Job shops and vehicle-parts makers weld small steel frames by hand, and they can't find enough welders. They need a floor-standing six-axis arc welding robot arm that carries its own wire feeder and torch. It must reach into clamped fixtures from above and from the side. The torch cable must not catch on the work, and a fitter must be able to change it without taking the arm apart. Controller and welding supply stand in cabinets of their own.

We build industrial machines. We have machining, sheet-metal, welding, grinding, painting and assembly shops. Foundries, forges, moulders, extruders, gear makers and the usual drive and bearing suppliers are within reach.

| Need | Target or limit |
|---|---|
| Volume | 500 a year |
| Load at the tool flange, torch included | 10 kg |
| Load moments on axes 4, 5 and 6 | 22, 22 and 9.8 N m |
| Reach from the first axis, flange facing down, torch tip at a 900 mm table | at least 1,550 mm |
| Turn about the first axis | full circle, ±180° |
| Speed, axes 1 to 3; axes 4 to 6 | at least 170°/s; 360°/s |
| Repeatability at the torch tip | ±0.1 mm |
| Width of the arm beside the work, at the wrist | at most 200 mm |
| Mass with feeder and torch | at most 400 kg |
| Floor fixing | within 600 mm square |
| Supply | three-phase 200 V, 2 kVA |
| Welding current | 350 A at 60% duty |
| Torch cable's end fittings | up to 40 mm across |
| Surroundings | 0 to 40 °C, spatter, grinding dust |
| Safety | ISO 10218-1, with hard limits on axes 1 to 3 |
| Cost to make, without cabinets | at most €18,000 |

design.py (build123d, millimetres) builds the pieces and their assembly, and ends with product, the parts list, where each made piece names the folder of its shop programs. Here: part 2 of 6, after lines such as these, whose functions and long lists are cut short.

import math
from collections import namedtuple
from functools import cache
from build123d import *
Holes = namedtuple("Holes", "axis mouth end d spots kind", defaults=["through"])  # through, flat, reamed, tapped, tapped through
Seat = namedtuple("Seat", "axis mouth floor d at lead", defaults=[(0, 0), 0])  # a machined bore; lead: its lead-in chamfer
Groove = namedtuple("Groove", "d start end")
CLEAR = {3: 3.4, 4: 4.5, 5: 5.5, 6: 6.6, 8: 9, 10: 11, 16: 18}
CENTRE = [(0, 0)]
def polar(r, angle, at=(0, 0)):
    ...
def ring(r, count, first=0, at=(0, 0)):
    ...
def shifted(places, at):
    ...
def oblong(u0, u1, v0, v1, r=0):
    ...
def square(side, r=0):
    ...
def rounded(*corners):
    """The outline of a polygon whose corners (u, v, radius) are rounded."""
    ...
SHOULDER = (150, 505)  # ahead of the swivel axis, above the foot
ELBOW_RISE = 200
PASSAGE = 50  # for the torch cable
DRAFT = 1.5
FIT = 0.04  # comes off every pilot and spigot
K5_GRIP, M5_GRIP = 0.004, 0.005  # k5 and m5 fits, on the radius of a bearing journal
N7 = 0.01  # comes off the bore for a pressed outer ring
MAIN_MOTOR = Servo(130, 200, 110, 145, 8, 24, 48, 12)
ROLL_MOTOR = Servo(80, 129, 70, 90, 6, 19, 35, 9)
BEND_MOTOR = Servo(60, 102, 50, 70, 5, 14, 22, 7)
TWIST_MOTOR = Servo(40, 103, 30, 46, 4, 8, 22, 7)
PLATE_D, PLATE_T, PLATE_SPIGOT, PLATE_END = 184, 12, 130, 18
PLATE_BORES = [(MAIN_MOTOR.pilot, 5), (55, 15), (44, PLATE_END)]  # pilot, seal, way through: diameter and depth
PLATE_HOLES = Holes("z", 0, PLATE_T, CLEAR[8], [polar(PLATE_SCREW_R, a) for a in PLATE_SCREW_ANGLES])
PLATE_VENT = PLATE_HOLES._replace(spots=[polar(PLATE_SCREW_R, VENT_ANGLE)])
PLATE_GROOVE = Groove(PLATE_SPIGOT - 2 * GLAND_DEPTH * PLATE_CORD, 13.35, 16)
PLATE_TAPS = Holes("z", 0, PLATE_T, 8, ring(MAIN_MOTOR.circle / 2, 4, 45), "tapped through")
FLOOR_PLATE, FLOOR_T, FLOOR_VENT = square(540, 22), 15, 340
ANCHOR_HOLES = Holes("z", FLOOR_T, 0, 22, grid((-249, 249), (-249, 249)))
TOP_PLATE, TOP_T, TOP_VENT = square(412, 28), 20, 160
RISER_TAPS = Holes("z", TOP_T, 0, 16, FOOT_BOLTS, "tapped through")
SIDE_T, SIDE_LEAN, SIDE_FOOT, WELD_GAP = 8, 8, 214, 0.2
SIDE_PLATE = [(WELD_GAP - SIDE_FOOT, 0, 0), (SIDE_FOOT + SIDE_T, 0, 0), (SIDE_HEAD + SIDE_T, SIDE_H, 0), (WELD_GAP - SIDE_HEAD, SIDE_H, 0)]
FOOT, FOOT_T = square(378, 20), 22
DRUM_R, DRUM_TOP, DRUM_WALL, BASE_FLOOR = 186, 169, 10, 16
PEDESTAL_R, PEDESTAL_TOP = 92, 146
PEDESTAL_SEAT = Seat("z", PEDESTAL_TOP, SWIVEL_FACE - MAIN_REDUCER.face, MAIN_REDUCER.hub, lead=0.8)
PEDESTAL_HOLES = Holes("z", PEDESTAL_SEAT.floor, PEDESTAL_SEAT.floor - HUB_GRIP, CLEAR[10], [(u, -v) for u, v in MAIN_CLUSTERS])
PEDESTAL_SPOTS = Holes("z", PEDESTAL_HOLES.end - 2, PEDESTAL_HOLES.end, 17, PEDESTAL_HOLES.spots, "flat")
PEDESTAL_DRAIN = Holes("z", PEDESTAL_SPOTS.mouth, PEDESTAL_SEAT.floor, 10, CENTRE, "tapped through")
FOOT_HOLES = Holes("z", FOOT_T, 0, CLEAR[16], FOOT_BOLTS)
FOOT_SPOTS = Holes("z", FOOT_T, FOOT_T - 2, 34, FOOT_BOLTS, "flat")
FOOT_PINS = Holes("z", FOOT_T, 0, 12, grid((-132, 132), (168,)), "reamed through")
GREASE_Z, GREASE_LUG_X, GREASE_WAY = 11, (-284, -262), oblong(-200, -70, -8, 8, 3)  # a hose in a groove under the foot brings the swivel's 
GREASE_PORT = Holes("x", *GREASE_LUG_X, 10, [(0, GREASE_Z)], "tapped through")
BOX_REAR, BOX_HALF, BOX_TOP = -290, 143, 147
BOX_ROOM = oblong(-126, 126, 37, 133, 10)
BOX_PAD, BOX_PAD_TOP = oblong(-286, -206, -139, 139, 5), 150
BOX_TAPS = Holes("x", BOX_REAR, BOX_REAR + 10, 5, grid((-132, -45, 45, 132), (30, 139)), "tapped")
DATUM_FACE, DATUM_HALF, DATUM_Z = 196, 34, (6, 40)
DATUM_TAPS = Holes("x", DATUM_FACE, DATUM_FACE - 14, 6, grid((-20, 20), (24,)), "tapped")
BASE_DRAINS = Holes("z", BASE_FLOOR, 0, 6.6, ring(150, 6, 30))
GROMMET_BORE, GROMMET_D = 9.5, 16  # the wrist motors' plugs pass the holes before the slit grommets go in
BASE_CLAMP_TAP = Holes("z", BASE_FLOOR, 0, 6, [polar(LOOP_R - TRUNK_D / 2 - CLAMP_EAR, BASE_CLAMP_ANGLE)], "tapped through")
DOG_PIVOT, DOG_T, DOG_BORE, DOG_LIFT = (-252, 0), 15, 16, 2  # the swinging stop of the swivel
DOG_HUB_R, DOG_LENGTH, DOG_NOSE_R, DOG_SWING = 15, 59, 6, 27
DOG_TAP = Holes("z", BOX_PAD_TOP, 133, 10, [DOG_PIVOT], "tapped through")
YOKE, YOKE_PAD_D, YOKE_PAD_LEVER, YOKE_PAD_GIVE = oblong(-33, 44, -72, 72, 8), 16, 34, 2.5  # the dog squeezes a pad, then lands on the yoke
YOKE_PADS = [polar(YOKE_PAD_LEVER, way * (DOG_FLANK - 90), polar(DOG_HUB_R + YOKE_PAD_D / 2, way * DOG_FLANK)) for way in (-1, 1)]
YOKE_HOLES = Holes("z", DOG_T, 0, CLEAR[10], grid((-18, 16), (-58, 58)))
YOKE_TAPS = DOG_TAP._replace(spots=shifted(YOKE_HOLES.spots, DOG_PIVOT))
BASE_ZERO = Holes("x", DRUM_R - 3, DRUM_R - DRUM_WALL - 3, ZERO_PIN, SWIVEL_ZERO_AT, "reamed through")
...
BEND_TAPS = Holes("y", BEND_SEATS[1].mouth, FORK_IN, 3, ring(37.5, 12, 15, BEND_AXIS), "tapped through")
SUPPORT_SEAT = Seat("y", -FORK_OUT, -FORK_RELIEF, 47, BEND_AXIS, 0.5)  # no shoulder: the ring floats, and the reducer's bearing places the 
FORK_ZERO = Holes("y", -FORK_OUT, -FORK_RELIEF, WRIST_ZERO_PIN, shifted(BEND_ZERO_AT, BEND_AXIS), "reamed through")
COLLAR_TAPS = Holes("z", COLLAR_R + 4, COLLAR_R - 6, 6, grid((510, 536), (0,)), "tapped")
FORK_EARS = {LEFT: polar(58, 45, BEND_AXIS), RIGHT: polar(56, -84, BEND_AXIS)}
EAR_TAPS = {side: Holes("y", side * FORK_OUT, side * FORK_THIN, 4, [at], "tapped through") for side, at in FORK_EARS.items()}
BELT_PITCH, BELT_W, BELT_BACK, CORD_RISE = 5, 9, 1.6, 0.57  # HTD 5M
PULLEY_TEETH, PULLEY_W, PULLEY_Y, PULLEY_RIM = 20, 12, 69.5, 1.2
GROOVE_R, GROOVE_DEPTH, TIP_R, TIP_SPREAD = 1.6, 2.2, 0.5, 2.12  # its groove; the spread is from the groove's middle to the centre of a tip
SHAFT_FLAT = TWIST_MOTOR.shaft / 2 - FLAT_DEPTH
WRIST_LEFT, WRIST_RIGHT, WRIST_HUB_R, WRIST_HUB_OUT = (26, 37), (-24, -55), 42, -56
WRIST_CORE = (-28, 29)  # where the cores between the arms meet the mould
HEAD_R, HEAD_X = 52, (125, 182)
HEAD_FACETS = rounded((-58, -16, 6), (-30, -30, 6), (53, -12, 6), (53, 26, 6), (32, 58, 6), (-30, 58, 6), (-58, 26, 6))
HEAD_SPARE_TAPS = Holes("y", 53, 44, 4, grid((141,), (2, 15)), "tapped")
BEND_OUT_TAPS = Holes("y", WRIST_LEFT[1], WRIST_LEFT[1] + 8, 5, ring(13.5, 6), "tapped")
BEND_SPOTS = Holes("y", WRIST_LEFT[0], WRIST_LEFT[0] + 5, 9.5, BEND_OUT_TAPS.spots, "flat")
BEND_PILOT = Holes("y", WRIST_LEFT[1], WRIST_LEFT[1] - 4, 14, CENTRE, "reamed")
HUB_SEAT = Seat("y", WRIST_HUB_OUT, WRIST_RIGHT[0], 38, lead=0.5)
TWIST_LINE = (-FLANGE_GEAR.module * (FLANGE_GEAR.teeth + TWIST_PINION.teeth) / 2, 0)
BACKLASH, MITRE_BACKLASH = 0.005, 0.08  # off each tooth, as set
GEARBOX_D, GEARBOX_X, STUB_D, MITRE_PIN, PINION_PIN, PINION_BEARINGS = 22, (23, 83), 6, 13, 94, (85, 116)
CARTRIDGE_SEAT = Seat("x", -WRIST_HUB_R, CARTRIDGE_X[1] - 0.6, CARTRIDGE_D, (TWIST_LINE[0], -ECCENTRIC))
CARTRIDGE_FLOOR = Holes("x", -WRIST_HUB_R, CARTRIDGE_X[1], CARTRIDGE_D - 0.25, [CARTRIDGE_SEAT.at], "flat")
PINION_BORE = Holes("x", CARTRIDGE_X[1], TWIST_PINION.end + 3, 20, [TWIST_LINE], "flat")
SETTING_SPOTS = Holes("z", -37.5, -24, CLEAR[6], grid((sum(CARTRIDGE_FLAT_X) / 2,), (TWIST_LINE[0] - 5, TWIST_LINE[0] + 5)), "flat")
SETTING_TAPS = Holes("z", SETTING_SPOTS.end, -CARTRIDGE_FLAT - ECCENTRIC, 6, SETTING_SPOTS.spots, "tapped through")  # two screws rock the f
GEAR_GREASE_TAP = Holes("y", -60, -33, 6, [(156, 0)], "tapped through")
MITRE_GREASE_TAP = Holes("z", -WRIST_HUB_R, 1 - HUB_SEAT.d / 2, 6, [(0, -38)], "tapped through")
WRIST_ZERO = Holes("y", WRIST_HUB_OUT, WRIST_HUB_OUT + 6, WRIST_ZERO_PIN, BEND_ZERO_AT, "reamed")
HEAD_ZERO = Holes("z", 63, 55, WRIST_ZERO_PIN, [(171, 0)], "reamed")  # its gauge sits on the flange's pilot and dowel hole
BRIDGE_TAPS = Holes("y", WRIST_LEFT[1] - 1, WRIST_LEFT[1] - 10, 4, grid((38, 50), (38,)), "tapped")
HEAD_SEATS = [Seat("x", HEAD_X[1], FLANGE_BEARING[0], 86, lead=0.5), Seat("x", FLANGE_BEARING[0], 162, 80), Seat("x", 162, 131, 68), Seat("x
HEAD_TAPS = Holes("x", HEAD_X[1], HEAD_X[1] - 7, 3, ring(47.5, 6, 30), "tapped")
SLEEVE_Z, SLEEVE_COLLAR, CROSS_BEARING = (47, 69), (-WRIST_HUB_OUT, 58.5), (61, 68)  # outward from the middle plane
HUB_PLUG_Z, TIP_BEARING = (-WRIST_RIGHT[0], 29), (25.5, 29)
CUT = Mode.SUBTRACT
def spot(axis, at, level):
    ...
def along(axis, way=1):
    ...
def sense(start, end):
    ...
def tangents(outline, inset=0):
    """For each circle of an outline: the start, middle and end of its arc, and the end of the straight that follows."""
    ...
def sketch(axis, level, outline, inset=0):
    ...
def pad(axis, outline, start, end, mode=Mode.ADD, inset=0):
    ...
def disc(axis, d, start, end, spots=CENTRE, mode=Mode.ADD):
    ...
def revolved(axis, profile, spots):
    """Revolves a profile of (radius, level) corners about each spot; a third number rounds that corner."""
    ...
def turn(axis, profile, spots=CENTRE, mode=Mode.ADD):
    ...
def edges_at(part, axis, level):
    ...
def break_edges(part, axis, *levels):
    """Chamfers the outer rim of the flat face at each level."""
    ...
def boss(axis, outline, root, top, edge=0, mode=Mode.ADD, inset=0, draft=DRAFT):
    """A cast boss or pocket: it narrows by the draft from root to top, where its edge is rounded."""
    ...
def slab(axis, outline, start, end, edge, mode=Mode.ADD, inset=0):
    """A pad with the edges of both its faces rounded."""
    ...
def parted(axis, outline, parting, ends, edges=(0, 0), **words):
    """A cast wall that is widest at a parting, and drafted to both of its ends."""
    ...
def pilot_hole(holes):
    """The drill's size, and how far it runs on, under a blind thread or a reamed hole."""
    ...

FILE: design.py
def drill(*patterns, mode=CUT):
    cutters = []
    for holes in patterns:
        way, r = sense(holes.mouth, holes.end), holes.d / 2
        profile = [(0, holes.mouth), (r, holes.mouth), (r, holes.end), (0, holes.end)]
        if holes.kind in ("tapped", "reamed"):
            d, extra = pilot_hole(holes)
            profile[3:] = [(d / 2, holes.end), (d / 2, holes.end + way * extra), (0, holes.end + way * (extra + 0.18 * d))]
        cutters += revolved(holes.axis, profile, holes.spots)
    add(cutters, mode=mode)


def bore(*seats):
    cutters = []
    for axis, mouth, floor, d, at, lead in seats:
        rim = [(d / 2 + lead, mouth), (d / 2, mouth + lead * sense(mouth, floor))] if lead else [(d / 2, mouth)]
        cutters += revolved(axis, [(0, mouth), *rim, (d / 2, floor), (0, floor)], [at])
    add(cutters, mode=CUT)


def clearance(taps, grip, gap=0):
    """The holes in a piece that is screwed onto these threads."""
    way = sense(taps.mouth, taps.end)
    return Holes(taps.axis, taps.mouth - way * (gap + grip), taps.mouth - way * gap, CLEAR[taps.d], taps.spots)


def strip(corners, t):
    """The section of a bent sheet that lies left of a line of square corners; each inner radius is t."""
    points = [Vector(*corner) for corner in corners]
    ways = [(b - a).normalized() for a, b in zip(points, points[1:])]
    near, far = [], []
    for point, before, after in zip(points, [ways[0], *ways], [*ways, ways[-1]]):
        bend = round(before.cross(after).Z)
        across = point + Vector(0, 0, 1).cross(before + after) * (t if bend else t / 2)
        near.append((point.X, point.Y, {0: 0, 1: 2 * t, -1: t}[bend]))
        far.append((across.X, across.Y, {0: 0, 1: t, -1: 2 * t}[bend]))
    return rounded(*near, *far[::-1])


def flank(module, teeth, backlash=BACKLASH):
    """An involute flank from root to tip: radius, and half the tooth's angle there."""
    pitch_r = module * teeth / 2
    base_r = pitch_r * math.cos(math.radians(20))
    involute = lambda r: math.tan(math.acos(base_r / r)) - math.acos(base_r / r)
    half = (math.pi * module / 2 - backlash) / (2 * pitch_r) + involute(pitch_r)
    return [(r, math.degrees(half - involute(max(r, base_r)))) for r in (pitch_r + module * rise for rise in (-1.25, -0.5, 0.25, 1))]


def toothed(gear):
    (root, wide), *working = flank(gear.module, gear.teeth)
    step = 360 / gear.teeth
    with BuildSketch(Plane.XY.offset(gear.start)) as drawn:
        with BuildLine(mode=Mode.PRIVATE) as tooth:
            for hand in (-1, 1):
                Line(polar(root, hand * wide), polar(working[0][0], hand * working[0][1]))
                ThreePointArc([polar(r, hand * angle) for r, angle in working])
            ThreePointArc([polar(working[-1][0], hand * working[-1][1]) for hand in (-1, 0, 1)])
            ThreePointArc([polar(root, angle) for angle in (wide, step / 2, step - wide)])
        make_face([edge.rotate(Axis.Z, k * step) for k in range(gear.teeth) for edge in tooth.edges()])
    extrude(drawn.sketch, gear.end - gear.start, dir=(0, 0, 1))


def tip_r(gear):
    return gear.module * (gear.teeth / 2 + 1)


def sleeve(bore_d, d, start, end):
    return [(bore_d / 2, start), (d / 2, start), (d / 2, end), (bore_d / 2, end)]


def recess(groove, surface_d):
    turn("z", sleeve(*sorted((groove.d, surface_d)), groove.start, groove.end), mode=CUT)


def beside(stop, face, outline, at=(0, 0)):
    """An outline that is given from a buffer's seat: u into the lug, v along its face."""
    return [(*polar(stop.lever + v, stop.facing + 90, polar(face + u, stop.facing, at)), *rest) for u, v, *rest in outline]


def buffer_seats(stops, face, y, at=(0, 0)):
    return [Plane(spot("y", beside(stop, face, CENTRE, at)[0], y), x_dir=along("y"), z_dir=spot("y", polar(-1, stop.facing), 0)).location for stop in stops]


def buffer_tap(buffer):
    return Holes("z", 0, -buffer.length - 2, buffer.stud, CENTRE, "tapped")


def seat_buffers(buffer, places):
    with BuildPart(mode=Mode.PRIVATE) as cutter:
        pad("x", [(way * buffer.d, 10, 10) for way in (-1, 1)], -buffer.d, buffer.d / 2 + 2)
        drill(buffer_tap(buffer), mode=Mode.ADD)
    add([place * cutter.part for place in places], mode=CUT)


def htd_tip_r(teeth):
    return teeth * BELT_PITCH / (2 * math.pi) - CORD_RISE


def htd(teeth):
    """The outline of an HTD 5M pulley: round grooves that flare into rounded tips."""
    r = htd_tip_r(teeth)
    half = math.degrees(math.asin(TIP_SPREAD / (r - TIP_R)))
    groove = [(r - TIP_R, -half, TIP_R), (r - GROOVE_DEPTH + GROOVE_R, 0, -GROOVE_R), (r - TIP_R, half, TIP_R)]
    return [(*polar(at, 360 * k / teeth + angle), radius) for k in range(teeth) for at, angle, radius in groove]


def make_round(profile):
    with BuildPart() as piece:
        turn("z", profile)
    return piece.part


# ================================================================ riser
def make_riser_floor():
    with BuildPart() as plate:
        pad("z", FLOOR_PLATE, 0, FLOOR_T)
        break_edges(plate, "z", 0, FLOOR_T)
        disc("z", FLOOR_VENT, 0, FLOOR_T, mode=CUT)
        drill(ANCHOR_HOLES)
    return plate.part


def make_riser_side():
    with BuildPart() as plate:
        pad("z", SIDE_PLATE, 0, SIDE_T)
    return plate.part


def make_riser_top():
    with BuildPart() as plate:
        pad("z", TOP_PLATE, 0, TOP_T)
        break_edges(plate, "z", 0, TOP_T)
        disc("z", TOP_VENT, 0, TOP_T, mode=CUT)
        drill(RISER_TAPS)
    return plate.part


# ================================================================ base
# Each casting is a skin less its rooms; stock is what the foundry leaves on faces that are machined.
def base_skin(stock=0):
    with BuildPart() as skin:
        boss("z", FOOT, FOOT_T, -stock)
        boss("z", [(0, 0, DRUM_R)], FOOT_T, DRUM_TOP, 2)
        boss("z", oblong(BOX_REAR - 20, -100, -BOX_HALF, BOX_HALF, 8), FOOT_T, BOX_TOP)
        boss("z", BOX_PAD, BOX_TOP, BOX_PAD_TOP + stock)
        pad("x", square(400), BOX_REAR - stock, BOX_REAR - 30, CUT)
        for end in DATUM_Z:
            boss("z", oblong(165, DATUM_FACE + 3, -DATUM_HALF, DATUM_HALF, 4), FOOT_T, end, 2)
        boss("z", oblong(*GREASE_LUG_X, -13, 13, 3), FOOT_T, 1, 2)
        boss("z", GREASE_WAY, -stock, 15, 2, CUT)
        if not stock:
            pad("x", square(100), DATUM_FACE, DATUM_FACE + 5, CUT)
    return skin.part


def base_rooms(stock=0):
    wall_r, top = DRUM_R - DRUM_WALL - 2, PEDESTAL_TOP + stock
    with BuildPart() as rooms:
        turn("z", [(0, top), (PEDESTAL_R, top), (PEDESTAL_R + 4, BASE_FLOOR, 18), (wall_r, BASE_FLOOR, 18), (wall_r, DRUM_TOP + 1), (0, DRUM_TOP + 1)])
        boss("z", GREASE_WAY, BASE_FLOOR - 1, BASE_FLOOR + 8, 4, CUT, inset=-9)
        turn("z", [(0, -stock - 1), (PEDESTAL_R - 7, -stock - 1), (PEDESTAL_R - 10, PEDESTAL_SPOTS.mouth, 4), (0, PEDESTAL_SPOTS.mouth)])
        with BuildPart() as connector_box:
            pad("x", BOX_ROOM, BOX_REAR - stock - 1, -140)
            disc("z", 2 * DRUM_R, 0, DRUM_TOP, mode=CUT)
            pad("x", oblong(-95, 60, 30, 92, 14), -215, -135)
    return rooms.part


def make_base():
    with BuildPart() as base:
        add(base_skin())
        break_edges(base, "z", BOX_PAD_TOP)
        add(base_rooms(), mode=CUT)
        bore(PEDESTAL_SEAT)
        drill(FOOT_HOLES, FOOT_SPOTS, FOOT_PINS, PEDESTAL_HOLES, PEDESTAL_SPOTS, PEDESTAL_DRAIN, GREASE_PORT, BASE_CLAMP_TAP)
        drill(BOX_TAPS, FRAME_EARTH_TAP, DOG_TAP, YOKE_TAPS, GUARD_TAPS, DATUM_TAPS, BASE_DRAINS, BASE_ZERO)
    return base.part


def make_connector_plate():
    with BuildPart() as plate:
        pad("x", PANEL, PANEL_OUT, PANEL_IN)
        for at in SOCKETS:
            pad("x", shifted(SOCKET_CUT, at), PANEL_OUT, PANEL_IN, CUT)
        disc("x", ROUND_SOCKET_D, PANEL_OUT, PANEL_IN, [PANEL_ROUND_SOCKET], CUT)
        drill(clearance(BOX_TAPS, PANEL_T, GASKET_T), SOCKET_TAPS, PANEL_ROUND_TAPS, PANEL_UNION_HOLES, STANDOFF_HOLES, BATTERY_TAPS, EARTH_TAP)
    return plate.part


def make_connector_gasket():
    with BuildPart() as gasket:
        pad("x", PANEL, PANEL_IN, BOX_REAR)
        pad("x", BOX_ROOM, PANEL_IN, BOX_REAR, CUT)
        drill(clearance(BOX_TAPS, GASKET_T))
    return gasket.part


def make_backup_board():
    with BuildPart() as board:
        with BuildSketch():
            Rectangle(*BOARD_SIZE)
        extrude(amount=BOARD_T)
        drill(BOARD_HOLES)
    return board.part


def make_stop_dog():
    with BuildPart() as dog:
        pad("z", [(0, 0, DOG_HUB_R), (DOG_LENGTH, 0, DOG_NOSE_R)], 0, DOG_T)
        disc("z", DOG_BORE, 0, DOG_T, mode=CUT)
    return dog.part


def make_stop_yoke():
    with BuildPart() as yoke:
        pad("z", YOKE, 0, DOG_T)
        pad("z", [(0, 0, DOG_HUB_R), *[(*polar(DOG_LENGTH, way * DOG_SWING), DOG_NOSE_R) for way in (-1, 1)]], 0, DOG_T, CUT, inset=-YOKE_PAD_GIVE)
        disc("z", YOKE_PAD_D, 0, DOG_T, YOKE_PADS, CUT)
        drill(YOKE_HOLES)
    return yoke.part


DOG_BUSH_H = DOG_LIFT + DOG_T + 0.5
DOG_BUSH = [(5.25, 0), (11, 0), (11, DOG_LIFT), (DOG_BORE / 2 - 0.05, DOG_LIFT), (DOG_BORE / 2 - 0.05, DOG_BUSH_H - 0.5), (DOG_BORE / 2 - 0.5, DOG_BUSH_H), (5.25, DOG_BUSH_H)]


def make_dog_bush():
    return make_round(DOG_BUSH)


GUARD_LINE = [(GUARD_FOOT, BOX_PAD_TOP + GUARD_T), (GUARD_HALF, BOX_PAD_TOP + GUARD_T), (GUARD_HALF, GUARD_TOP)]


def make_stop_guard():
    with BuildPart() as guard:
        pad("x", strip(GUARD_LINE + [(-y, z) for y, z in GUARD_LINE[::-1]], GUARD_T), *GUARD_X)
        drill(clearance(GUARD_TAPS, GUARD_T))
    return guard.part


# ================================================================ turret
SHOULDER_BUFFERS = buffer_seats(SHOULDER_STOPS, SHOULDER_LUG_FACE, SHOULDER_BUFFER_Y, SHOULDER)


@cache
def turret_skin():
    with BuildPart() as column:
        loft([sketch("z", z, outline) for z, outline in TURRET_SECTIONS.items()])
        pad("x", TURRET_SWEEP, 0, 320, CUT)
        pad("x", rounded((-WELL_NECK - 1, BOWL_TOP, 16), (200, BOWL_TOP, 0), (200, 560, 0), (-WELL_NECK - 1, 560, 0)), -200, 0, CUT)
    with BuildPart() as nose:
        boss("z", TURRET_NOSE, RIM_Z[0], RIM_Z[1] + 4, 3)
        boss("z", LUG, RIM_Z[0], LUG_Z)
        underside = nose.faces().filter_by(Plane.XY).sort_by(Axis.Z)[1]
        fillet(underside.inner_wires().edges(), LUG_ROOT_R)
    with BuildPart() as skin:
        turn("z", [(0, RIM_Z[0]), (RIM_R, RIM_Z[0]), (RIM_R - 0.5, RIM_Z[1], 4), (0, RIM_Z[1])], [RIM_AT])
        turn("z", [(0, RIM_Z[1] - 1), (184, RIM_Z[1] - 1), (182, 210, 12), (169, 210), (168, DECK_TOP, 8), (0, DECK_TOP)])
        add(column.part)
        turn("y", [(0, CHEEK_Y[0]), (HOUSING_R, CHEEK_Y[0], 3), (HOUSING_R - 2, CHEEK_Y[1], 16), (0, CHEEK_Y[1])], [SHOULDER])
        slab("z", rounded((104, -70, 8), (186, -70, 12), (196, 108, 12), (104, 108, 8)), 312, BOWL_TOP - 1, 5)  # ledge under the shoulder motor
        add(nose.part)
        boss("z", oblong(SHOULDER[0] - 28, SHOULDER[0] + 28, *KEY_Y, 4), 612, KEY_TOP, 0.5)  # the zero key's block
        for at in EYE_TAPS.spots:
            boss("z", [(*at, 21)], DECK_TOP - 2, EYE_SPOTS.mouth, 3)
        boss("y", oblong(60, 84, DECK_TOP - 24, 284, 6), -95, SHIELD_Y)
        boss("y", oblong(-69, -47, DECK_TOP - 20, 256, 6), -95, SHIELD_Y)
        boss("y", [(*CHEEK_CLAMP_TAP.spots[0], 12)], -100, CHEEK_CLAMP_TAP.mouth)
        for outline in OUTRIGGER_PADS:
            boss("y", outline, 95, OUTRIGGER_FOOT_Y)
        for stop in SHOULDER_STOPS:
            boss("y", beside(stop, SHOULDER_LUG_FACE, oblong(-LUG_STOCK - 1, LUG_DEPTH, -21, 21, 4), SHOULDER), -90, SHIELD_Y)
    return skin.part


@cache
def turret_rooms():
    floor = SWIVEL_PLATE_SEATS[0].mouth
    with BuildPart() as rooms:
        with BuildPart() as column:
            loft([sketch("z", z, outline) for z, outline in TURRET_HOLLOW.items()], ruled=True)
            pad("x", TURRET_SWEEP[:1] + [(u, v, 1) for u, v, _ in TURRET_SWEEP[1:]], -200, 320, CUT, inset=-TURRET_WALL)
            disc("z", 2 * WELL_R + 20, floor, 400, mode=CUT)
            pad("x", oblong(-200, 200, floor, 400), -200, 76, CUT)
        with BuildPart() as under_deck:
            turn("z", [(123, RIM_Z[0] - 1), (124, 212, 6), (156, 212, 6), (170, 196, 6), (171, RIM_Z[0] - 1)])
            for angle in DECK_RIBS:
                pad("z", [(*polar(r, angle), 11) for r in (110, 185)], RIM_Z[0] - 1, DECK_TOP, CUT)
        turn("z", [(0, floor), (WELL_R, floor, 2), (WELL_R, 368, 30), (WELL_NECK, 420, 30), (WELL_NECK, 640), (0, 640)])  # the swivel motor's well
        pad("z", [(-50, -52, 12), (0, -MAIN_MOTOR.circle / 2, 12)], 360, 640)  # a way for the driver
        disc("z", 42, RIM_Z[0] - 1, DECK_TOP + 1, [TRUNK_HOLE])
        disc("y", 44, CHEEK_Y[0] - 1, -70, [BRANCH_HOLE])
        pad("x", rounded((-42, floor + 2, 5), (34, floor + 2, 5), (10, 272, 8), (-42, 272, 8)), 70, 200)  # the well's drain
    return rooms.part


def make_turret():
    with BuildPart() as turret:
        add(turret_skin())
        add(turret_rooms(), mode=CUT)
        pad("y", KEY_SLOT, *KEY_Y, CUT)
        bore(*SWIVEL_SEATS, *SWIVEL_PLATE_SEATS, *SHOULDER_SEATS, *SHOULDER_PLATE_SEATS)
        drill(SWIVEL_TAPS, SWIVEL_PLATE_TAPS, SWIVEL_VENT, SHOULDER_TAPS, SHOULDER_PLATE_TAPS, SHOULDER_VENT)
        drill(EYE_SPOTS, EYE_TAPS, TURRET_CLAMP_TAP, CHEEK_CLAMP_TAP, BOWL_CLAMP_TAP, SHIELD_TAPS, OUTRIGGER_TAPS, RIM_HOLES)
        drill(KEY_BLOCK_TAP, RIM_PLUG_SPOT, RIM_PLUG_TAP, TURRET_ZERO)
        seat_buffers(SHOULDER_BUFFER, SHOULDER_BUFFERS)
    return turret.part


def stepped(bores, lead=0.5):
    """The inner profile of bores (diameter, depth) that follow each other from z = 0, each with a lead-in."""
    starts = [0] + [depth for _, depth in bores]
    return [corner for (d, depth), start in zip(bores, starts) for corner in ((d / 2 + lead, start), (d / 2, start + lead), (d / 2, depth))]


SPIGOT_R = PLATE_SPIGOT / 2 - FIT
PLATE_OUTSIDE = [(PLATE_D / 2 - 1, 0), (PLATE_D / 2, 1), (PLATE_D / 2, PLATE_T), (SPIGOT_R, PLATE_T), (SPIGOT_R, PLATE_END - 1), (SPIGOT_R - 1, PLATE_END)]


def make_motor_plate():
    with BuildPart() as plate:
        turn("z", PLATE_OUTSIDE + stepped(PLATE_BORES)[::-1])
        recess(PLATE_GROOVE, PLATE_SPIGOT)
        drill(PLATE_HOLES, PLATE_VENT, PLATE_TAPS)
    return plate.part


def make_turret_cover():
    outer = SHIELD_Y - SHIELD_T
    knee = SHIELD_REAR + 2 * SHIELD_T
    with BuildPart() as cover:
        pad("y", rounded((knee, SHIELD_Z[0], 0), *SHIELD_EDGE, (knee, SHIELD_Z[1], 0)), SHIELD_Y, outer)
        pad("z", strip([(SHIELD_REAR, SHIELD_RETURN), (SHIELD_REAR, outer), (knee + 1, outer)], SHIELD_T), *SHIELD_Z)
        drill(clearance(SHIELD_TAPS, SHIELD_T))
    return cover.part


def make_outrigger_foot():
    with BuildPart() as plate:
        pad("y", OUTRIGGER_FOOT, OUTRIGGER_FOOT_Y, OUTRIGGER_Y)
        drill(clearance(OUTRIGGER_TAPS, OUTRIGGER_FOOT_T))
    return plate.part


def make_outrigger():
    with BuildPart() as angle:
        pad("x", oblong(OUTRIGGER_Y, OUTRIGGER_Y + OUTRIGGER_T, OUTRIGGER_TOP - OUTRIGGER_LEG, OUTRIGGER_TOP), *OUTRIGGER_X)
        pad("x", oblong(OUTRIGGER_Y, OUTRIGGER_Y + OUTRIGGER_LEG, OUTRIGGER_TOP - OUTRIGGER_T, OUTRIGGER_TOP), *OUTRIGGER_X)
    return angle.part


# ================================================================ lower arm
def lower_arm_skin():
    with BuildPart() as skin:
        for end in (ARM_OUT - 10, -60):
            boss("y", ARM_OUTLINE, ARM_PARTING, end)
        pad("x", ARM_PROFILE, -150, 150, Mode.INTERSECT)
        for way, radius in ((1, 16), (-1, 4)):  # the inner and the outer face's edges
            flanks = {edge for face in skin.faces() if abs(face.normal_at().Y) < 0.1 for edge in face.edges()}
            fillet([edge for face in skin.faces() if way * face.normal_at().Y > 0.1 for edge in face.edges() if edge in flanks], radius)
        for at, r, (inner, outer) in (((0, 0), LOWER_HUB_R, LOWER_HUB_Y), (ARM_TOP, UPPER_HUB_R, UPPER_HUB_Y)):
            turn("y", [(0, inner), (r - 1, inner, 2), (r + 1, outer, 2), (0, outer)], [at])
        boss("y", oblong(-22, 22, 112, 178, 5), -150, ARM_KEY_Y[0], 3)  # the zero key's block
        for angle, r in ((ELBOW_MARK_ANGLE, 11), (ELBOW_ZERO_ANGLE, 8)):
            boss("y", [(*polar(UPPER_HUB_R + out, angle, ARM_TOP), r) for out in (-3, 5)], *HUB_EAR_Y, 2)
    return skin.part

def lower_arm_rooms():
    with BuildPart() as rooms:
        boss("y", ARM_CHANNEL, ARM_OUT - 1, ARM_FLOOR + 1, 5)
        boss("y", UPPER_POCKET, -200, UPPER_POCKET_FLOOR, 5, inset=-2)
        for pocket in ARM_POCKETS:
            boss("y", pocket, -85, ARM_FLOOR + 9, 3, inset=-2)
        for notch in ARM_NOTCHES:
            boss("y", notch, -120, ARM_FLOOR + 7, 3)
    return rooms.part


def make_lower_arm():
    with BuildPart() as arm:
        add(lower_arm_skin())
        add(lower_arm_rooms(), mode=CUT)
        bore(*LOWER_HUB_SEATS, LOWER_HUB_SPOT, *UPPER_HUB_SEATS, UPPER_HUB_SPOT)
        drill(LOWER_HUB_HOLES, UPPER_HUB_HOLES, *ARM_GREASE_TAPS, ARM_CLAMP_TAPS, ARM_COVER_TAPS, ARM_DRAINS, ARM_KEY_TAP, ARM_ZERO, MARK_TAP)
        pad("y", ARM_KEY_SLOT, *ARM_KEY_Y, CUT)
    return arm.part


def make_mark_plate():
    with BuildPart() as plate:
        pad("z", MARK_PLATE, 0, MARK_T)
        disc("z", CLEAR[MARK_TAP.d], 0, MARK_T, mode=CUT)
    return plate.part


def make_harness_cover():
    with BuildPart() as cover:
        pad("y", ARM_COVER, ARM_OUT, ARM_OUT - ARM_COVER_T)
        break_edges(cover, "y", ARM_OUT, ARM_OUT - ARM_COVER_T)
        for slot in TIE_SLOTS:
            pad("y", slot, ARM_OUT, ARM_OUT - ARM_COVER_T, CUT)
        drill(clearance(ARM_COVER_TAPS, ARM_COVER_T))
    return cover.part


# ================================================================ elbow
ELBOW_BUFFERS = buffer_seats(ELBOW_STOPS, ELBOW_LUG_FACE, ELBOW_BUFFER_Y)


def junction(front):
    return rounded((142, 84, 14), (front, 84, 14), (front, JUNCTION_TOP, 24), (JUNCTION_REAR, JUNCTION_TOP, 12), (JUNCTION_REAR, 150, 30))


def elbow_skin(stock=0):
    rear, front = BARREL_X[0] - stock, BARREL_X[1] + stock
    with BuildPart() as box:
        loft([sketch("y", y, junction(x)) for y, x in JUNCTION_FRONT.items()], ruled=True)
        fillet(edges_at(box, "y", JUNCTION_OUT), 4)
    with BuildPart() as lug:
        faces = [corner for stop in ELBOW_STOPS for corner in beside(stop, ELBOW_LUG_FACE, [(-LUG_STOCK - 1, v, 3) for v in (17, -17)])]
        boss("y", rounded(*faces, (134, 100, 3), (100, 150, 3), (JUNCTION_REAR, 150, 3)), NECK_Y[0] + 10, ELBOW_LUG_END)
        disc("x", 2 * BARREL_R - 4, 0, JUNCTION_REAR, [ROLL_AXIS], CUT)
    with BuildPart() as skin:
        slab("y", NECK, *NECK_Y, 10)
        turn("x", [(0, JUNCTION_REAR), (BARREL_R - 6, JUNCTION_REAR), (BARREL_R - 6, 110, 40), (BARREL_R, 135, 40), (BARREL_R, front), (0, front)], [ROLL_AXIS])
        boss("x", [(*ROLL_AXIS, BARREL_R - 8), (*BULGE_AXIS, BULGE_R)], JUNCTION_REAR, BULGE_FRONT - 6, 24, draft=0)
        pad("x", BELT_COVER, rear, JUNCTION_REAR)
        boss("x", [(*BULGE_PLUG_TAP.spots[0], 19)], BULGE_FRONT - 16, BULGE_FRONT, 2)
        boss("x", [(*BULGE_PLUG_TAP.spots[0], 15), (NECK_Y[1], BULGE_PLUG_TAP.spots[0][1], 15)], BULGE_FRONT - 16, BULGE_FRONT - 2, 2)
        add(box.part)
        boss("z", CROWN, CROWN_ROOT, CROWN_TOP + stock)
        boss("z", FEEDER_PAD, FEEDER_PAD_ROOT, FEEDER_PAD_TOP + stock)
        add(lug.part)
    return skin.part


def elbow_rooms(stock=0):
    rear = BARREL_X[0] - stock - 1
    with BuildPart() as rooms:
        boss("y", [(0, 0, 81)], NECK_Y[1] + 1, ELBOW_MOTOR_SEATS[0].mouth, 6)  # the elbow motor's recess
        turn("x", [(0, rear), (79, rear), (79, 116), (87, 124), (87, ROLL_SEAT.floor), (0, ROLL_SEAT.floor)], [ROLL_AXIS])
        boss("x", [(*BULGE_AXIS, 49)], rear, BULGE_PLUG_TAP.end, 3, draft=0)
        pad("x", [(*ROLL_AXIS, 66), (*BULGE_AXIS, 44)], rear, BULGE_PLUG_TAP.end)  # the belt's way
        slab("y", rounded((84, -26, 8), (184, 52, 24), (184, 150, 8), (104, 150, 8), (104, 84, 12), (56, 80, 7), (94, 30, 60)), NECK_Y[0] + 10, NECK_Y[1] - 10, 6)
        boss("y", rounded((-156, 80, 8), (-92, 26, 8), (-56, 80, 8)), NECK_Y[1] + 1, NECK_Y[0] + 12, 3)
        with BuildPart() as junction_box:  # it follows the outside, so the front wall is even
            loft([sketch("y", y, junction(x), JUNCTION_WALL) for y, x in JUNCTION_ROOM.items()], ruled=True)
            fillet(edges_at(junction_box, "y", min(JUNCTION_ROOM)) + edges_at(junction_box, "y", max(JUNCTION_ROOM)), 3)
            disc("y", 12, JUNCTION_OUT, JUNCTION_OUT + 16, JUNCTION_REAR_TAPS.spots, CUT)
            pad("y", JUNCTION_MOUTH, JUNCTION_OUT - 1, JUNCTION_OUT + JUNCTION_WALL + 1)
        with Locations(Plane(GLAND_AT, z_dir=GLAND_WAY)):
            Cylinder(GLAND_D / 2, 40)
    return rooms.part


def make_elbow_housing():
    with BuildPart() as housing:
        add(elbow_skin())
        break_edges(housing, "z", CROWN_TOP, FEEDER_PAD_TOP)
        break_edges(housing, "x", BARREL_X[1])
        add(elbow_rooms(), mode=CUT)
        bore(*ELBOW_SEATS, *ELBOW_MOTOR_SEATS, ROLL_SEAT)
        drill(ELBOW_TAPS, ELBOW_MOTOR_TAPS, ELBOW_VENT, ROLL_TAPS, BULGE_PLUG_TAP, BELT_CASE_TAPS, BELT_CASE_DOWELS, FEEDER_PAD_TAPS, CROWN_TAPS, CROWN_HOLES, ELBOW_ZERO, CROWN_ZERO)
        seat_buffers(ELBOW_BUFFER, ELBOW_BUFFERS)
        drill(JUNCTION_TAPS, JUNCTION_REAR_TAPS, LEAD_HOLE, FEEDER_SOCKET_HOLE, FEEDER_SOCKET_TAPS, ELBOW_UNION_TAPS, NECK_CLAMP_TAP)
    return housing.part


def make_junction_cover():
    with BuildPart() as cover:
        pad("y", JUNCTION_COVER, JUNCTION_OUT - GASKET_T, JUNCTION_OUT - GASKET_T - JUNCTION_COVER_T)
        drill(clearance(JUNCTION_TAPS, JUNCTION_COVER_T, GASKET_T), clearance(JUNCTION_REAR_TAPS, JUNCTION_COVER_T, GASKET_T))
    return cover.part


def make_junction_gasket():
    with BuildPart() as gasket:
        pad("y", JUNCTION_COVER, JUNCTION_OUT, JUNCTION_OUT - GASKET_T)
        pad("y", JUNCTION_MOUTH, JUNCTION_OUT, JUNCTION_OUT - GASKET_T, CUT)
        drill(clearance(JUNCTION_TAPS, GASKET_T), clearance(JUNCTION_REAR_TAPS, GASKET_T))
    return gasket.part


def make_belt_cover():
    with BuildPart() as cover:
        pad("x", BELT_COVER, BELT_COVER_OUT, BARREL_X[0])
        bore(LINER_SEAT)
        disc("x", DRIVER_WAY, BELT_COVER_OUT, BARREL_X[0], [BULGE_AXIS], CUT)
        disc("x", BELT_CASE_DOWELS.d, BELT_COVER_OUT, BARREL_X[0], BELT_CASE_DOWELS.spots, CUT)
        drill(clearance(BELT_CASE_TAPS, BELT_COVER_T), LINER_TAPS, ROLL_SLED_TAPS, CAP_TAPS)
    return cover.part


LINER_R = (LINER_D - 2 * FIT) / 2
LINER_START = BELT_COVER_OUT - LINER_FLANGE[1]
LINER_OUTSIDE = [(LINER_FLANGE[0] / 2, LINER_START), (LINER_FLANGE[0] / 2, BELT_COVER_OUT), (LINER_R, BELT_COVER_OUT), (LINER_R, LINER_END - 0.3), (LINER_R - 0.3, LINER_END)]
LINER_INSIDE = [(LINER_BORE / 2 + 2, LINER_START), (LINER_BORE / 2, LINER_START + 2), (LINER_BORE / 2, LINER_END - 4), (LINER_BORE / 2 + 1, LINER_END)]
LINER_HOLES = Holes("z", LINER_START, BELT_COVER_OUT, CLEAR[4], shifted(LINER_TAPS.spots, (0, -ELBOW_RISE)))


def make_cable_liner():
    with BuildPart() as liner:
        turn("z", LINER_OUTSIDE + LINER_INSIDE[::-1])
        drill(LINER_HOLES)
    return liner.part


def dish(axis, outline, rim, top, wall, screws, edge, stock):
    """A cast cover, open at its rim, with a scallop down to the lip at each screw; screws are (place, way outward)."""
    way = sense(rim, top)
    scallop = lambda at, out, r: [(*at, r), (*polar(14, out, at), r + 4)]
    with BuildPart() as cover:
        boss(axis, outline, rim - way * stock, top, edge, inset=-stock * math.tan(math.radians(2 * DRAFT)), draft=2 * DRAFT)
        for at, out in screws:
            boss(axis, scallop(at, out, 5.5), top + way, rim + way * COVER_LIP, mode=CUT, draft=2 * DRAFT)
        with BuildPart(mode=CUT):
            boss(axis, outline, rim - way * 4, top - way * wall, 3, inset=wall + 1, draft=2 * DRAFT)
            for at, out in screws:
                boss(axis, scallop(at, out, 9.5), top, rim - way * 5, mode=CUT)
    return cover.part


CAP_SCREWS = [(at, 120 * k) for k, at in enumerate(CAP_TAPS.spots)]
CAP_OUT = BELT_COVER_OUT - CAP_DEPTH
CAP_BORES = [Seat("x", CAP_OUT + CAP_HUB[1], GUIDE_X[0], GUIDE_D + 0.15, ROLL_AXIS, 0.5), Seat("x", GUIDE_X[0], CAP_OUT, PASSAGE, ROLL_AXIS)]
CAP_LEAD_HOLE = Holes("x", CAP_OUT, CAP_BORES[0].mouth, GROMMET_D, [polar(37.5, 215, ROLL_AXIS)])


def cable_cap_casting(stock=0):
    with BuildPart() as casting:
        add(dish("x", [(*ROLL_AXIS, CAP_R)], BELT_COVER_OUT, CAP_OUT, CAP_WALL, CAP_SCREWS, 8, stock))
        boss("x", [(*ROLL_AXIS, CAP_HUB[0])], CAP_OUT + 1, CAP_BORES[0].mouth, 2)
    return casting.part


def make_cable_cap():
    with BuildPart() as cap:
        add(cable_cap_casting())
        bore(*CAP_BORES)
        drill(clearance(CAP_TAPS, COVER_LIP), CAP_LEAD_HOLE)
    return cap.part


WHEEL_R, DRIVER_R, WHEEL_END = htd_tip_r(WHEEL_TEETH), htd_tip_r(DRIVER_TEETH), WHEEL_W + WHEEL_RIM
WHEEL_OUTSIDE = [(WHEEL_R, 0), (WHEEL_R, WHEEL_W), (WHEEL_R + 2, WHEEL_W), (WHEEL_R + 2, WHEEL_END)]
WHEEL_BORES = [(GENERATOR_D / 2, 0), (GENERATOR_D / 2, WHEEL_W - WHEEL_WEB), (ROLL_BORE / 2, WHEEL_W - WHEEL_WEB), (ROLL_BORE / 2, WHEEL_W),
               (GENERATOR_D / 2, WHEEL_W), (GENERATOR_D / 2, WHEEL_END - 0.5), (GENERATOR_D / 2 + 0.5, WHEEL_END)]
WHEEL_HOLES = Holes("z", WHEEL_W - WHEEL_WEB, WHEEL_W, CLEAR[4], GENERATOR_TAPS.spots)


def make_roll_pulley():
    with BuildPart() as pulley:
        pad("z", htd(WHEEL_TEETH), 0, WHEEL_W)
        turn("z", [(0, WHEEL_W), *WHEEL_OUTSIDE[2:], (0, WHEEL_END)])
        turn("z", [(0, 0), *WHEEL_BORES, (0, WHEEL_END)], mode=CUT)
        drill(WHEEL_HOLES)
    return pulley.part


def key_size(servo):
    """DIN 6885 key: its width, and its top from the axis."""
    return {24: (8, 15), 19: (6, 12)}[servo.shaft]


KEY_ROOM = 0.3
DRIVER_OUTSIDE = [(DRIVER_R, 0), (DRIVER_R, WHEEL_W), (DRIVER_R + 2, WHEEL_W), (DRIVER_R + 2, WHEEL_END), (DRIVER_HUB[0] / 2, WHEEL_END), (DRIVER_HUB[0] / 2, DRIVER_HUB[1])]
DRIVER_BORE = [(ROLL_MOTOR.shaft / 2 + 0.5, DRIVER_HUB[1]), (ROLL_MOTOR.shaft / 2, DRIVER_HUB[1] - 0.5), (ROLL_MOTOR.shaft / 2, 0)]
DRIVER_TAP = Holes("x", DRIVER_HUB[0] / 2, key_size(ROLL_MOTOR)[1], 4, [(0, 24)], "tapped through")


def make_roll_motor_pulley():
    width, top = key_size(ROLL_MOTOR)
    with BuildPart() as pulley:
        pad("z", htd(DRIVER_TEETH), 0, WHEEL_W)
        turn("z", [(0, WHEEL_W), *DRIVER_OUTSIDE[2:], (0, DRIVER_HUB[1])])
        turn("z", [(0, DRIVER_HUB[1]), *DRIVER_BORE, (0, 0)], mode=CUT)
        pad("z", oblong(0, top + KEY_ROOM, -width / 2, width / 2), 0, DRIVER_HUB[1], CUT)
        drill(DRIVER_TAP)
    return pulley.part


def make_belt_plate(outline, t, servo, screws, holes):  # it carries a motor, and its slots tension the belt
    with BuildPart() as plate:
        pad("z", outline, 0, t)
        with BuildSketch():
            Circle(servo.pilot / 2 + 0.15)
            with Locations(*screws.spots):
                SlotCenterToCenter(2 * SLED_PLAY, max(CLEAR[screws.d], 0.75 * t))
        extrude(amount=t, mode=CUT)
        drill(holes)
    return plate.part


def make_roll_motor_plate():
    return make_belt_plate(ROLL_SLED, ROLL_SLED_T, ROLL_MOTOR, ROLL_SLED_TAPS._replace(spots=ROLL_SLED_SCREWS), ROLL_MOTOR_TAPS)


# ================================================================ forearm
def tube_skin(stock=0):
    with BuildPart() as skin:
        pad("x", TUBE, ROLL_FACE + 1, TUBE_END + stock)
        disc("x", ROLL_OUT_D, ROLL_FACE - stock, ROLL_FACE + TUBE_FLANGE)
        fillet([edge for edge in edges_at(skin, "x", ROLL_FACE + TUBE_FLANGE) if edge.length < 200], 3)
        for at in TUBE_BOSSES:
            boss("x", [(*at, 13)], TUBE_END + stock, TUBE_END - 22, 4)
        for at in TUBE_SPARE_TAPS.spots:
            boss("z", [(*at, 8)], TUBE_SPARE_TAPS.end + 2, TUBE_SPARE_TAPS.mouth, 1.5)
    return skin.part


def tube_rooms(stock=0):
    with BuildPart() as rooms:
        slab("x", TUBE, ROLL_FACE + TUBE_FLANGE, TUBE_WAY.floor, 3, inset=TUBE_WALL)
        disc("x", ROLL_BORE, ROLL_FACE - stock - 1, ROLL_FACE + TUBE_FLANGE + 1)
    return rooms.part


def make_forearm_tube():
    with BuildPart() as tube:
        add(tube_skin())
        add(tube_rooms(), mode=CUT)
        bore(*TUBE_SEATS, TUBE_WAY)
        drill(clearance(ROLL_OUT_TAPS, TUBE_FLANGE), TUBE_TAPS, TUBE_DOWEL, WRIST_LEAD_HOLE, TUBE_ZERO, TUBE_SPARE_TAPS)
    return tube.part


def make_guide_tube():  # both mouths are brushed round for the torch cable
    return make_round(sleeve(PASSAGE, GUIDE_D, *GUIDE_X))


def cover_screws(side):
    """Each screw of a fork cover: its place and the way outward."""
    (x, z, r), _, (_, _, end_r), _ = CHEEKS[side]
    screws = [(polar(r - COVER_SCREW_IN, angle, (x, z)), angle) for angle in (155, 205)] + [(polar(end_r - COVER_SCREW_IN, 0, BEND_AXIS), 0)]
    for *_, a, b in tangents(CHEEKS[side], COVER_SCREW_IN):
        out = math.degrees(math.atan2(b[1] - a[1], b[0] - a[0])) - 90
        screws += [((x, a[1] + (b[1] - a[1]) * (x - a[0]) / (b[0] - a[0])), out) for x in COVER_SCREW_X if min(a[0], b[0]) < x < max(a[0], b[0])]
    return screws


COVER_TAPS = {side: Holes("y", side * FORK_OUT, side * FORK_THIN, 4, [at for at, _ in cover_screws(side)], "tapped") for side in CHEEKS}
SLED_TAPS = {side: Holes("y", side * SLED_Y, side * (SLED_Y - 7), 4, shifted(SLED_SCREWS[side], at), "tapped") for side, at in WRIST_MOTORS.items()}
FORK_HOLES = [Holes("x", TUBE_END, COLLAR_FRONT, CLEAR[6], TUBE_TAPS.spots[:4]), Holes("x", TUBE_END, BAY_REAR, CLEAR[6], TUBE_TAPS.spots[4:]), WRIST_LEAD_HOLE._replace(end=BAY_REAR, d=GROMMET_D)]
FORK_DOWEL = TUBE_DOWEL._replace(end=TUBE_END + 9)
BAY_PORTS = Holes("x", BAY_NOSE, BAY_FRONT - 2, 10, TUBE_TAPS.spots[4:])  # a driver's way to the two screws in the bay
FORK_SPIGOT_D, FORK_SPIGOT = TUBE_SEATS[1].d - FIT, TUBE_END - 4
BUSH_SEAT = Seat("x", FORK_SPIGOT, TUBE_END + 16, 59, lead=0.5)
GUIDE_WAY = Seat("x", BUSH_SEAT.floor, GUIDE_X[1] + GUIDE_END_PLAY, GUIDE_D + 1.5)
GUIDE_BUSH_R, GUIDE_BUSH_BORE = (BUSH_SEAT.d + 0.1) / 2, GUIDE_D + 0.5
GUIDE_BUSH = [(GUIDE_BUSH_R, BUSH_SEAT.mouth), (GUIDE_BUSH_R, BUSH_SEAT.floor - 0.5), (GUIDE_BUSH_R - 0.5, BUSH_SEAT.floor),
              (GUIDE_BUSH_BORE / 2, BUSH_SEAT.floor), (GUIDE_BUSH_BORE / 2, BUSH_SEAT.mouth + 3), (GUIDE_BUSH_BORE / 2 + 1, BUSH_SEAT.mouth)]


def make_guide_bush():
    return make_round(GUIDE_BUSH)


def fork_skin(stock=0):
    with BuildPart() as skin:
        for side in CHEEKS:
            parted("y", CHEEKS[side], side * FORK_THIN, (side * FORK_IN, side * (FORK_OUT + stock)), (4, 0), inset=-0.25)
            parted("y", GUSSET, side * FORK_THIN, (side * (FORK_IN - 3), side * (FORK_OUT - 5)), (3, 3))
            boss("y", [(*BEND_AXIS, 40), (*FORK_EARS[side], 6)], side * FORK_THIN, side * (FORK_OUT + stock))
        pad("z", rounded((740, -FORK_IN + 4, 0), (844, -FORK_RELIEF, 100), (1040, -FORK_RELIEF, 0), (1040, -FORK_IN + 4, 0)), -110, 70, CUT)
        turn("x", [(0, TUBE_END - stock), (COLLAR_R, TUBE_END - stock), (COLLAR_R, COLLAR_FRONT, 5), (0, COLLAR_FRONT)])
        for side in CHEEKS:
            pad("y", oblong(480, 560, -60, 60), side * (FORK_OUT + stock), side * 80, CUT)
        for at in COLLAR_TAPS.spots:
            boss("z", [(*at, 8)], COLLAR_R - 3, COLLAR_TAPS.mouth, 1.5)
        parted("y", BAY, 0, (-FORK_THIN, FORK_THIN), draft=1)
        pad("z", LID, LID_Z - stock, LID_Z + 14)
        disc("x", FORK_SPIGOT_D + 2 * stock, FORK_SPIGOT - stock, TUBE_END)
    return skin.part


def fork_rooms(stock=0):
    with BuildPart() as rooms:
        parted("y", BAY_ROOM, 0, (1 - FORK_IN, FORK_IN - 1), (2, 2), draft=1)
        pad("x", oblong(-35, 35, -62, -36, 4), BAY_REAR, BAY_REAR + 2)  # a flat for two screws and the grommet
        pad("z", LID_MOUTH, LID_Z - stock - 1, LID_Z + 15)
        for side, at in WRIST_MOTORS.items():
            pad("y", shifted(SLED_WINDOWS[side], at), side * (FORK_IN - 5), side * (FORK_OUT + stock + 1))
    return rooms.part


def make_fork():
    with BuildPart() as fork:
        add(fork_skin())
        add(fork_rooms(), mode=CUT)
        for side, at in WRIST_MOTORS.items():
            pad("y", shifted(SLED_POCKETS[side], at), side * SLED_Y, side * FORK_OUT, CUT)
        bore(BUSH_SEAT, GUIDE_WAY, *BEND_SEATS, SUPPORT_SEAT)
        drill(*FORK_HOLES, FORK_DOWEL, BAY_PORTS, *COVER_TAPS.values(), *SLED_TAPS.values(), BEND_TAPS, LID_TAPS, FORK_ZERO, COLLAR_TAPS, *EAR_TAPS.values())
    return fork.part


def fork_cover_casting(side, stock=0):
    return dish("y", CHEEKS[side], side * COVER_IN, side * COVER_OUT, COVER_WALL, cover_screws(side), 6, stock)


def make_fork_cover(side):
    with BuildPart() as cover:
        add(fork_cover_casting(side))
        drill(clearance(COVER_TAPS[side], COVER_LIP, GASKET_T))
    return cover.part


def make_fork_gasket(side):
    faces = side * FORK_OUT, side * COVER_IN
    with BuildPart() as gasket:
        pad("y", CHEEKS[side], *faces)
        pad("y", CHEEKS[side], *faces, CUT, inset=6)
        disc("y", 13, *faces, COVER_TAPS[side].spots)
        drill(clearance(COVER_TAPS[side], GASKET_T))
    return gasket.part


def make_bay_lid():
    with BuildPart() as lid:
        pad("z", LID, LID_Z - GASKET_T - LID_T, LID_Z - GASKET_T)
        drill(clearance(LID_TAPS, LID_T, GASKET_T))
    return lid.part


def make_lid_gasket():
    with BuildPart() as gasket:
        pad("z", LID, LID_Z - GASKET_T, LID_Z)
        pad("z", LID_MOUTH, LID_Z - GASKET_T, LID_Z, CUT)
        drill(clearance(LID_TAPS, GASKET_T))
    return gasket.part


BEND_MOTOR_TAPS = Holes("z", 0, SLED_T, BEND_MOTOR.screw, ring(BEND_MOTOR.circle / 2, 4, 45), "tapped through")
TWIST_MOTOR_TAPS = Holes("z", 0, -TWIST_MOTOR.flange, TWIST_MOTOR.screw, ring(TWIST_MOTOR.circle / 2, 4, 45), "tapped through")


def make_wrist_motor_plate(side):
    holes = BEND_MOTOR_TAPS if side == LEFT else clearance(TWIST_MOTOR_TAPS, SLED_T)
    return make_belt_plate(SLEDS[side], SLED_T, WRIST_SERVOS[side], SLED_TAPS[side]._replace(spots=SLED_SCREWS[side]), holes)


PULLEY_R = htd_tip_r(PULLEY_TEETH)
PULLEY_OUTSIDE = [(PULLEY_R + 2, 0), (PULLEY_R + 2, PULLEY_RIM), (PULLEY_R, PULLEY_RIM), (PULLEY_R, PULLEY_W)]


def pulley_tap(shaft):
    return Holes("x", PULLEY_R, shaft / 2 - 1, 4, [(0, PULLEY_W / 2)], "tapped through")


def make_pulley(shaft):  # the two pulleys of a belt have their flanges on opposite sides
    with BuildPart() as pulley:
        turn("z", [(0, 0), *PULLEY_OUTSIDE[:2], (0, PULLEY_RIM)])
        pad("z", htd(PULLEY_TEETH), PULLEY_RIM, PULLEY_W)
        disc("z", shaft, 0, PULLEY_W, mode=CUT)
        drill(pulley_tap(shaft))
    return pulley.part

# ================================================================ wrist
def wrist_skin(stock=0):
    arm = lambda r, end: [(0, 0, r), (end - 8, -29, 8), (end - 8, 27, 8), (82, 55, -20), (52, 42, 6), (30, 42, 6)]
    (rear, front), (right, left) = (HEAD_X[0], HEAD_X[1] + stock), WRIST_CORE
    with BuildPart() as head:
        turn("x", [(0, rear), (HEAD_R - 6, rear, 4), (HEAD_R, 150, 20), (HEAD_R, front), (0, front)])
        boss("x", HEAD_FACETS, front, rear, 4, draft=0)
        pad("z", rounded((rear - 5, -60, 0), (rear + 2, -60, 0), (rear + 0.4, 0, 0), (rear + 2, 60, 0), (rear - 5, 60, 0)), -70, 70, CUT)  # draft
    with BuildPart() as skin:
        add(head.part)
        parted("y", arm(34, 150), left, (WRIST_LEFT[0], WRIST_LEFT[1] - 1), (2.5, 3))
        boss("y", [(0, 0, 26)], WRIST_LEFT[1] - 3, WRIST_LEFT[1] + stock)
        boss("y", oblong(58, 180, -40, -8, 8), left, 48, 4)  # rib along the left arm
        parted("y", arm(37, 164), right, WRIST_RIGHT, (3, 4))
        parted("y", [(0, 0, WRIST_HUB_R)], right, (WRIST_RIGHT[0], WRIST_HUB_OUT - stock), (3, 0))
        parted("y", oblong(27, 56, 37, 47, 4), 0, (right - 2, left + 2))  # bridge over the torch cable
        boss("y", oblong(148, HEAD_X[1] - 1, -10, 22, 3), -54, GEAR_GREASE_TAP.mouth, 2)  # pad round the grease plug
        parted("y", oblong(160, HEAD_X[1] - 1, 50, HEAD_ZERO.mouth, 2), 0, (-9, 9), (1.5, 1.5))  # rib for the zero gauge
    return skin.part


def make_wrist_body():
    with BuildPart() as body:
        add(wrist_skin())
        bore(HUB_SEAT, CARTRIDGE_SEAT, *HEAD_SEATS)
        drill(CARTRIDGE_FLOOR, PINION_BORE, SETTING_SPOTS, SETTING_TAPS, GEAR_GREASE_TAP, MITRE_GREASE_TAP, WRIST_ZERO, HEAD_ZERO)
        drill(HEAD_TAPS, HEAD_SPARE_TAPS, BRIDGE_TAPS, BEND_PILOT, BEND_SPOTS, clearance(BEND_OUT_TAPS, WRIST_LEFT[1] - BEND_SPOTS.end))
    return body.part


SLEEVE_R = (HUB_SEAT.d + 0.08) / 2  # pressed into the wrist, and still tight when the aluminium is warm
SLEEVE_OUTSIDE = [(18.5, SLEEVE_Z[0]), (SLEEVE_R, SLEEVE_Z[0] + 0.5), (SLEEVE_R, SLEEVE_COLLAR[0]), *[(20.25, z) for z in SLEEVE_COLLAR], (17.5 + K5_GRIP, SLEEVE_COLLAR[1]), (17.5 + K5_GRIP, SLEEVE_Z[1] - 0.5), (17, SLEEVE_Z[1])]
CROSS_SEAT_R = (22 - N7) / 2
MITRE_RELIEF = Groove(34, SLEEVE_Z[0], SLEEVE_Z[0] + 1.5)  # it clears the hub of the gearbox's mitre gear
SLEEVE_MOUTH = [(MITRE_RELIEF.d / 2, MITRE_RELIEF.start), (MITRE_RELIEF.d / 2, MITRE_RELIEF.end), (14, MITRE_RELIEF.end)]
SLEEVE_INSIDE = [*SLEEVE_MOUTH, (14, SLEEVE_COLLAR[0] + 2), (11.5, SLEEVE_COLLAR[0] + 2), (CROSS_SEAT_R, SLEEVE_COLLAR[0] + 2.5), (CROSS_SEAT_R, CROSS_BEARING[1]), (9.75, CROSS_BEARING[1]), (9.75, SLEEVE_Z[1])]
HUB_PLUG = [(SLEEVE_R, HUB_PLUG_Z[0]), (SLEEVE_R, HUB_PLUG_Z[1] - 0.5), (18.5, HUB_PLUG_Z[1])]
TIP_SEAT = Seat("z", HUB_PLUG_Z[1], TIP_BEARING[0] - 0.5, 13, lead=0.3)


def make_hub_plug():  # shuts the mitre gears' room and carries the cross shaft's tip
    with BuildPart() as plug:
        turn("z", [(0, HUB_PLUG_Z[0]), *HUB_PLUG, (0, HUB_PLUG_Z[1])])
        bore(TIP_SEAT)
    return plug.part


def make_support_sleeve():  # carries the wrist's right bearing outside and the cross shaft inside
    with BuildPart() as support:
        turn("z", SLEEVE_OUTSIDE + SLEEVE_INSIDE[::-1])
    return support.part


MITRE_HUB, CROSS_END = 16, PULLEY_Y + PULLEY_W
CROSS_START, CROSS_COLLAR, CROSS_TIP_R = TIP_BEARING[0], MITRE_HUB - TWIST_LINE[0], (STUB_D + K5_GRIP) / 2
CROSS_SHAFT = [(2.6, CROSS_START), (CROSS_TIP_R, CROSS_START + 0.4), (CROSS_TIP_R, CROSS_COLLAR), (5.5, CROSS_COLLAR), (5.5, CROSS_BEARING[0]),
               *[(4 + K5_GRIP, z) for z in CROSS_BEARING], (3.99, PULLEY_Y), (3.99, CROSS_END - 0.4), (3.6, CROSS_END)]
CROSS_PIN_HOLE = Holes("x", STUB_D / 2, -STUB_D / 2, 2, [(0, MITRE_PIN - TWIST_LINE[0])])
CROSS_FLAT = PULLEY_Y + 2


def make_cross_shaft():
    with BuildPart() as shaft:
        turn("z", [(0, CROSS_START), *CROSS_SHAFT, (0, CROSS_END)])
        pad("z", oblong(SHAFT_FLAT, 5, -5, 5), CROSS_FLAT, CROSS_END, CUT)
        drill(CROSS_PIN_HOLE)
    return shaft.part


PINION_START = GEARBOX_X[1] + 1
